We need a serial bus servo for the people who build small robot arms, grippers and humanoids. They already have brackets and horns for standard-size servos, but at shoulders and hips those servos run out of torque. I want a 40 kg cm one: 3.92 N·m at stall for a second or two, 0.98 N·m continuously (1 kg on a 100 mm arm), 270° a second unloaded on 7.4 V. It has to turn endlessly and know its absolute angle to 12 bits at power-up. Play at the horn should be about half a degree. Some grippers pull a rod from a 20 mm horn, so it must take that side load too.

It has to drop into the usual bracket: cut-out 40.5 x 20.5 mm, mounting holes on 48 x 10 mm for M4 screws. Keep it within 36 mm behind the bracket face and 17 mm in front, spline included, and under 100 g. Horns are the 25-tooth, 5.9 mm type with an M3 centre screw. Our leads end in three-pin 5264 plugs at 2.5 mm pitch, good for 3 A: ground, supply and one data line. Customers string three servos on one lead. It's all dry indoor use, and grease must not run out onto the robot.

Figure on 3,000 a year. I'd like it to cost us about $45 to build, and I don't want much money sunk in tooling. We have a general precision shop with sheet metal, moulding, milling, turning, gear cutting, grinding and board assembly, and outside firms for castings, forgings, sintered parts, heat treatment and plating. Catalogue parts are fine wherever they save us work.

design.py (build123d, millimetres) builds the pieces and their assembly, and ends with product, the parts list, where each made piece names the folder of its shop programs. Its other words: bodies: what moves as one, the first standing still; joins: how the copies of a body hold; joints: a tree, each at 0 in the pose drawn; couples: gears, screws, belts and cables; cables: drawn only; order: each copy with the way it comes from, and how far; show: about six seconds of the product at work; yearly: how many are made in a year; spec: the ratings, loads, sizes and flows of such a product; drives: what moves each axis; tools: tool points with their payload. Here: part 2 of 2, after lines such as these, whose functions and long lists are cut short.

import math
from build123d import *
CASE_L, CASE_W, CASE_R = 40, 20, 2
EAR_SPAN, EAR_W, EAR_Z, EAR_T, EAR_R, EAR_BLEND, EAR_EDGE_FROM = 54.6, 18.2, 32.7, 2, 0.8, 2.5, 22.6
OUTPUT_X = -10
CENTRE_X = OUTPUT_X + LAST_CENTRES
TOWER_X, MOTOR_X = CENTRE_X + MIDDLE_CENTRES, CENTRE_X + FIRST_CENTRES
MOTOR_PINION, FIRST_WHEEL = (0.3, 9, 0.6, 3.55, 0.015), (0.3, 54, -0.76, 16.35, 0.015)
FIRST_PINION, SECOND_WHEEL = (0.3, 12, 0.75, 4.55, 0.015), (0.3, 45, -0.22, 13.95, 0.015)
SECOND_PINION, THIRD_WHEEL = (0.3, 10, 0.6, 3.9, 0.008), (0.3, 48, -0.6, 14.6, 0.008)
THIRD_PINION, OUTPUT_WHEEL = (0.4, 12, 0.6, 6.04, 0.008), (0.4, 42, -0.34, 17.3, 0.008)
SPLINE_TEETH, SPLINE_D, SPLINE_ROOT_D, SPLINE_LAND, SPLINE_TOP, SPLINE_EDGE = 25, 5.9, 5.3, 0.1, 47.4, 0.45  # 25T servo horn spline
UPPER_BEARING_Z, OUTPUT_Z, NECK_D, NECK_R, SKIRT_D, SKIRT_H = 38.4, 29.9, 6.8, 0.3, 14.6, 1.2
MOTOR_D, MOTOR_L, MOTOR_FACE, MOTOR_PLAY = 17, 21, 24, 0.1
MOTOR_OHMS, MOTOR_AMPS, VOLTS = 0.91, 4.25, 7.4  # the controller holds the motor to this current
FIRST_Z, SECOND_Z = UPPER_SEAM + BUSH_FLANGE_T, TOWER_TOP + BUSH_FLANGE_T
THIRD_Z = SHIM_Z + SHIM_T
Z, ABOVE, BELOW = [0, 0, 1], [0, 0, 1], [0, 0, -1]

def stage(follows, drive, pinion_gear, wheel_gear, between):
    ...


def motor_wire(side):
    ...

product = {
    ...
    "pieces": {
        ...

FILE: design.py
        "Motor driver": {"bought": "H-bridge chip DRV8874, 4.5 to 37 V, 6 A, with current limit and thermal shutdown", "material": "epoxy", "finish": "black plastic", "grams": 0.07},
        "Encoder": {"bought": "magnetic angle encoder chip AS5600, 12 bits, I2C, SOIC-8", "material": "epoxy", "finish": "black plastic", "grams": 0.08},
        "Motor header": {"bought": "top-mating wire-to-board header, 2 ways, 1.2 pitch, high current 5 A", "material": "LCP", "finish": "black plastic", "grams": 0.04},
        "Motor plug": {"bought": "keyed crimp plug, 2 ways, 1.2 pitch, high current 5 A", "material": "PA6", "finish": "white plastic", "grams": 0.03},
        "Sensor header": {"bought": "board-stacking pin header 2x2, 1.27 mm pitch, surface mount, 8.7 mm high", "material": "LCP and brass", "finish": "black plastic", "grams": 0.12},
        "Sensor socket": {"bought": "pin header, female 2x2, 1.27 mm pitch, surface mount, 4.3 mm high", "material": "LCP", "finish": "black plastic", "grams": 0.05},
    },
    "bodies": {
        "case": ["Middle case-1"],
        "output": ["Output gear-1", "Upper inner ring-1", "Lower outer ring-1", "Magnet carrier-1", "Magnet-1"],
        "third gear": ["Third pinion-1", "Third wheel-1"],
        "second gear": ["Second pinion-1", "Second wheel-1"],
        "first gear": ["First pinion-1", "First wheel-1"],
        "rotor": ["Motor rotor-1", "Motor pinion-1"],
    },
    "joins": [
        ["First wheel-1", "First pinion-1", "glue"],  # retaining compound; the keyed teeth carry the torque
        *[[f"{n} wheel-1", f"{n} pinion-1", "press"] for n in ("Second", "Third")],  # retaining compound fills the play beside the keys
        ["Motor pinion-1", "Motor rotor-1", "glue"],  # retaining compound; the flat carries the torque
        *[[f"Pin bush-{k}", "Middle case-1" if k < 3 else "Top case-1", "press"] for k in (1, 2, 3, 4)],
        ["Upper outer ring-1", "Top case-1", "press"],
        ["Lower inner ring-1", "Middle case-1", "press"],
        ["Magnet carrier-1", "Output gear-1", "press"],
        ["Magnet-1", "Magnet carrier-1", "glue"],
        *[[f"Bus contact-{k}", "Control board-1", "solder"] for k in range(1, 7)],
        *[[f"Bus contact-{k + 1}", f"Bus socket-{k // 3 + 1}", "press"] for k in range(6)],
        *[[part, "Control board-1", "solder"] for part in ("Motor driver-1", "Motor header-1", "Sensor socket-1")],
        ["Sensor header-1", "Sensor board-1", "solder"],
        ["Encoder-1", "Sensor board-1", "solder"],
        ["Motor plug-1", "Motor header-1", "press"],  # the plug is held by small friction catches and pulls out by hand
        ["Thermal pad-1", "Bottom case-1", "glue"],  # its own adhesive face
        *[[f"Case screw-{k}", "Bottom case-1", "glue"] for k in (1, 2, 3, 4)],  # removable threadlocker, as on the small screws
        *[[f"Small screw-{k}", "Motor stator-1" if k < 3 else "Middle case-1", "glue"] for k in range(1, 7)],
    ],
    "joints": [
        {"name": "output", "type": "hinge", "on": "case", "moves": "output", "at": [OUTPUT_X, 0, UPPER_BEARING_Z], "axis": Z},
        {"name": "third gear", "type": "hinge", "on": "case", "moves": "third gear", "at": [CENTRE_X, 0, THIRD_Z], "axis": Z},
        {"name": "second gear", "type": "hinge", "on": "case", "moves": "second gear", "at": [TOWER_X, 0, SECOND_Z], "axis": Z},
        {"name": "first gear", "type": "hinge", "on": "case", "moves": "first gear", "at": [CENTRE_X, 0, FIRST_Z], "axis": Z},
        {"name": "rotor", "type": "hinge", "on": "case", "moves": "rotor", "at": [MOTOR_X, 0, MOTOR_FACE], "axis": Z},
    ],
    "couples": [
        stage("third gear", "output", THIRD_PINION, OUTPUT_WHEEL, ["Third pinion-1", "Output gear-1"]),
        stage("second gear", "third gear", SECOND_PINION, THIRD_WHEEL, ["Second pinion-1", "Third wheel-1"]),
        stage("first gear", "second gear", FIRST_PINION, SECOND_WHEEL, ["First pinion-1", "Second wheel-1"]),
        stage("rotor", "first gear", MOTOR_PINION, FIRST_WHEEL, ["Motor pinion-1", "First wheel-1"]),
    ],
    "drives": [{"joint": "output", "by": ["Motor stator-1", "Motor rotor-1"], "rated": 0.98, "peak": 3.92, "speed": 270}],
    "tools": [{"on": "Output gear-1", "at": [OUTPUT_X, 0, SPLINE_TOP], "payload_kg": 1}],  # the rated 1 kg hangs on the user's horn, 100 from the axis
    # Supply: 5 to 8.4 V (7.4 nominal) from either bus socket, 0.9 A rated; ground, supply and data run through to the other socket, 3 A in all.
    # Motor rail: the supply behind a 4 A fuse, which also opens if the supply is reversed.
    # 3.3 V, 30 mA: the control board's regulator, for the controller and the encoder.
    # Motor: the 6 A H-bridge chip, by two wires and the 5 A motor plug. The controller holds it to 4.25 A (16 mN m: 3.92 N m with gears 65% efficient);
    #   the chip itself ends each 80 kHz pulse at 4.9 A, in a reversal too, and shuts off when shorted or hot, whatever the controller does.
    # Stall: 4.25 A in the motor is 2.9 A from the socket, at 68% duty; the controller cuts it back after 2 s, and when the thermistor is hot.
    # Draw: the controller caps what the servo takes from the lead at 1 A, or at 3 A when it is set for a lead of its own.
    # Encoder: the controller's I2C port, by the four pins of the sensor header (3.3 V, ground, data, clock).
    # Current, supply voltage and temperature: the controller's analogue inputs. There is no brake, fan or stop button; a stop cuts the supply outside.
    "cables": [motor_wire(1), motor_wire(-1)],
    "order": [
        {"put": ["Middle case-1"]},
        {"put": ["Pin bush-1", "Pin bush-2"], "from": ABOVE, "travel": 12},
        {"put": ["Lower outer ring-1", "Lower inner ring-1"], "from": ABOVE, "travel": 8},  # the ram bears on the inner ring
        {"group": "first gear", "steps": [{"put": ["First pinion-1"]}, {"put": ["First wheel-1"], "from": BELOW, "travel": 5}]},
        {"put": ["@first gear"], "from": [0, -1, 0], "travel": 25},
        {"put": ["Centre pin-1"], "from": ABOVE, "travel": 12},  # through the first gear, while that is still held
        {"group": "motor", "steps": [{"put": ["Motor stator-1", "Motor rotor-1", "Motor brush cap-1"]}, {"put": ["Motor pinion-1"], "from": ABOVE, "travel": 6}]},
        {"put": ["@motor"], "from": BELOW, "travel": 30},
        {"put": ["Small screw-1", "Small screw-2"], "from": ABOVE, "travel": 20},
        {"put": ["Shim-1"], "from": ABOVE, "travel": 15},
        {"group": "second gear", "steps": [{"put": ["Second pinion-1"]}, {"put": ["Second wheel-1"], "from": BELOW, "travel": 10}]},
        {"put": ["@second gear"], "from": ABOVE, "travel": 15},
        {"group": "output", "steps": [{"put": ["Output gear-1"]}, {"put": ["Magnet carrier-1"], "from": BELOW, "travel": 10}, {"put": ["Magnet-1"], "from": BELOW, "travel": 5}]},
        {"put": ["@output"], "from": ABOVE, "travel": 20},
        {"group": "third gear", "steps": [{"put": ["Third pinion-1"]}, {"put": ["Third wheel-1"], "from": ABOVE, "travel": 8}]},
        {"put": ["@third gear"], "from": ABOVE, "travel": 20},
        {"group": "top", "steps": [{"put": ["Top case-1"]}, {"put": ["Pin bush-3", "Pin bush-4"], "from": BELOW, "travel": 18},
                                   {"put": ["Upper outer ring-1", "Upper inner ring-1"], "from": BELOW, "travel": 18}]},  # the ram bears on the outer ring
        {"put": ["@top"], "from": ABOVE, "travel": 25},
        {"group": "sensor", "steps": [{"put": ["Sensor board-1"]}, {"put": ["Sensor header-1"], "from": BELOW, "travel": 5},
                                      {"put": ["Encoder-1"], "from": ABOVE, "travel": 5}]},
        {"put": ["@sensor"], "from": BELOW, "travel": 25},
        {"put": ["Small screw-3", "Small screw-4"], "from": BELOW, "travel": 25},
        {"group": "control", "steps": [{"put": ["Control board-1"]}, {"put": ["Motor driver-1", "Motor header-1"], "from": BELOW, "travel": 5},
                                       {"put": ["Sensor socket-1"], "from": ABOVE, "travel": 5},
                                       *[{"put": [f"Bus socket-{k + 1}", *(f"Bus contact-{3 * k + n}" for n in (1, 2, 3))], "from": ABOVE, "travel": 8} for k in (0, 1)]]},
        {"put": ["@control"], "from": BELOW, "travel": 15},  # its socket slides onto the sensor header
        {"put": ["Small screw-5", "Small screw-6"], "from": BELOW, "travel": 12},
        {"put": ["Motor plug-1"], "from": BELOW, "travel": 8},
        {"group": "bottom", "steps": [{"put": ["Bottom case-1"]}, {"put": ["Thermal pad-1"], "from": ABOVE, "travel": 12}]},
        {"put": ["@bottom"], "from": BELOW, "travel": 15},
        {"put": [f"Case screw-{k}" for k in (1, 2, 3, 4)], "from": ABOVE, "travel": 42},
    ],
    "show": [{"move": {"output": 90}, "seconds": 1}, {"move": {"output": -90}, "seconds": 1.5},
             {"move": {"output": 360}, "seconds": 2, "steady": True}, {"move": {"output": 0}, "seconds": 1.5}],
    "spec": {"size": [EAR_SPAN, CASE_W, SPLINE_TOP], "grams": 89, "volts": VOLTS, "watts": 6.7,
             "loads": [{"joint": "output", "newton_metres": 3.92}], "mates": [["Output gear-1", "M3"]]},
}
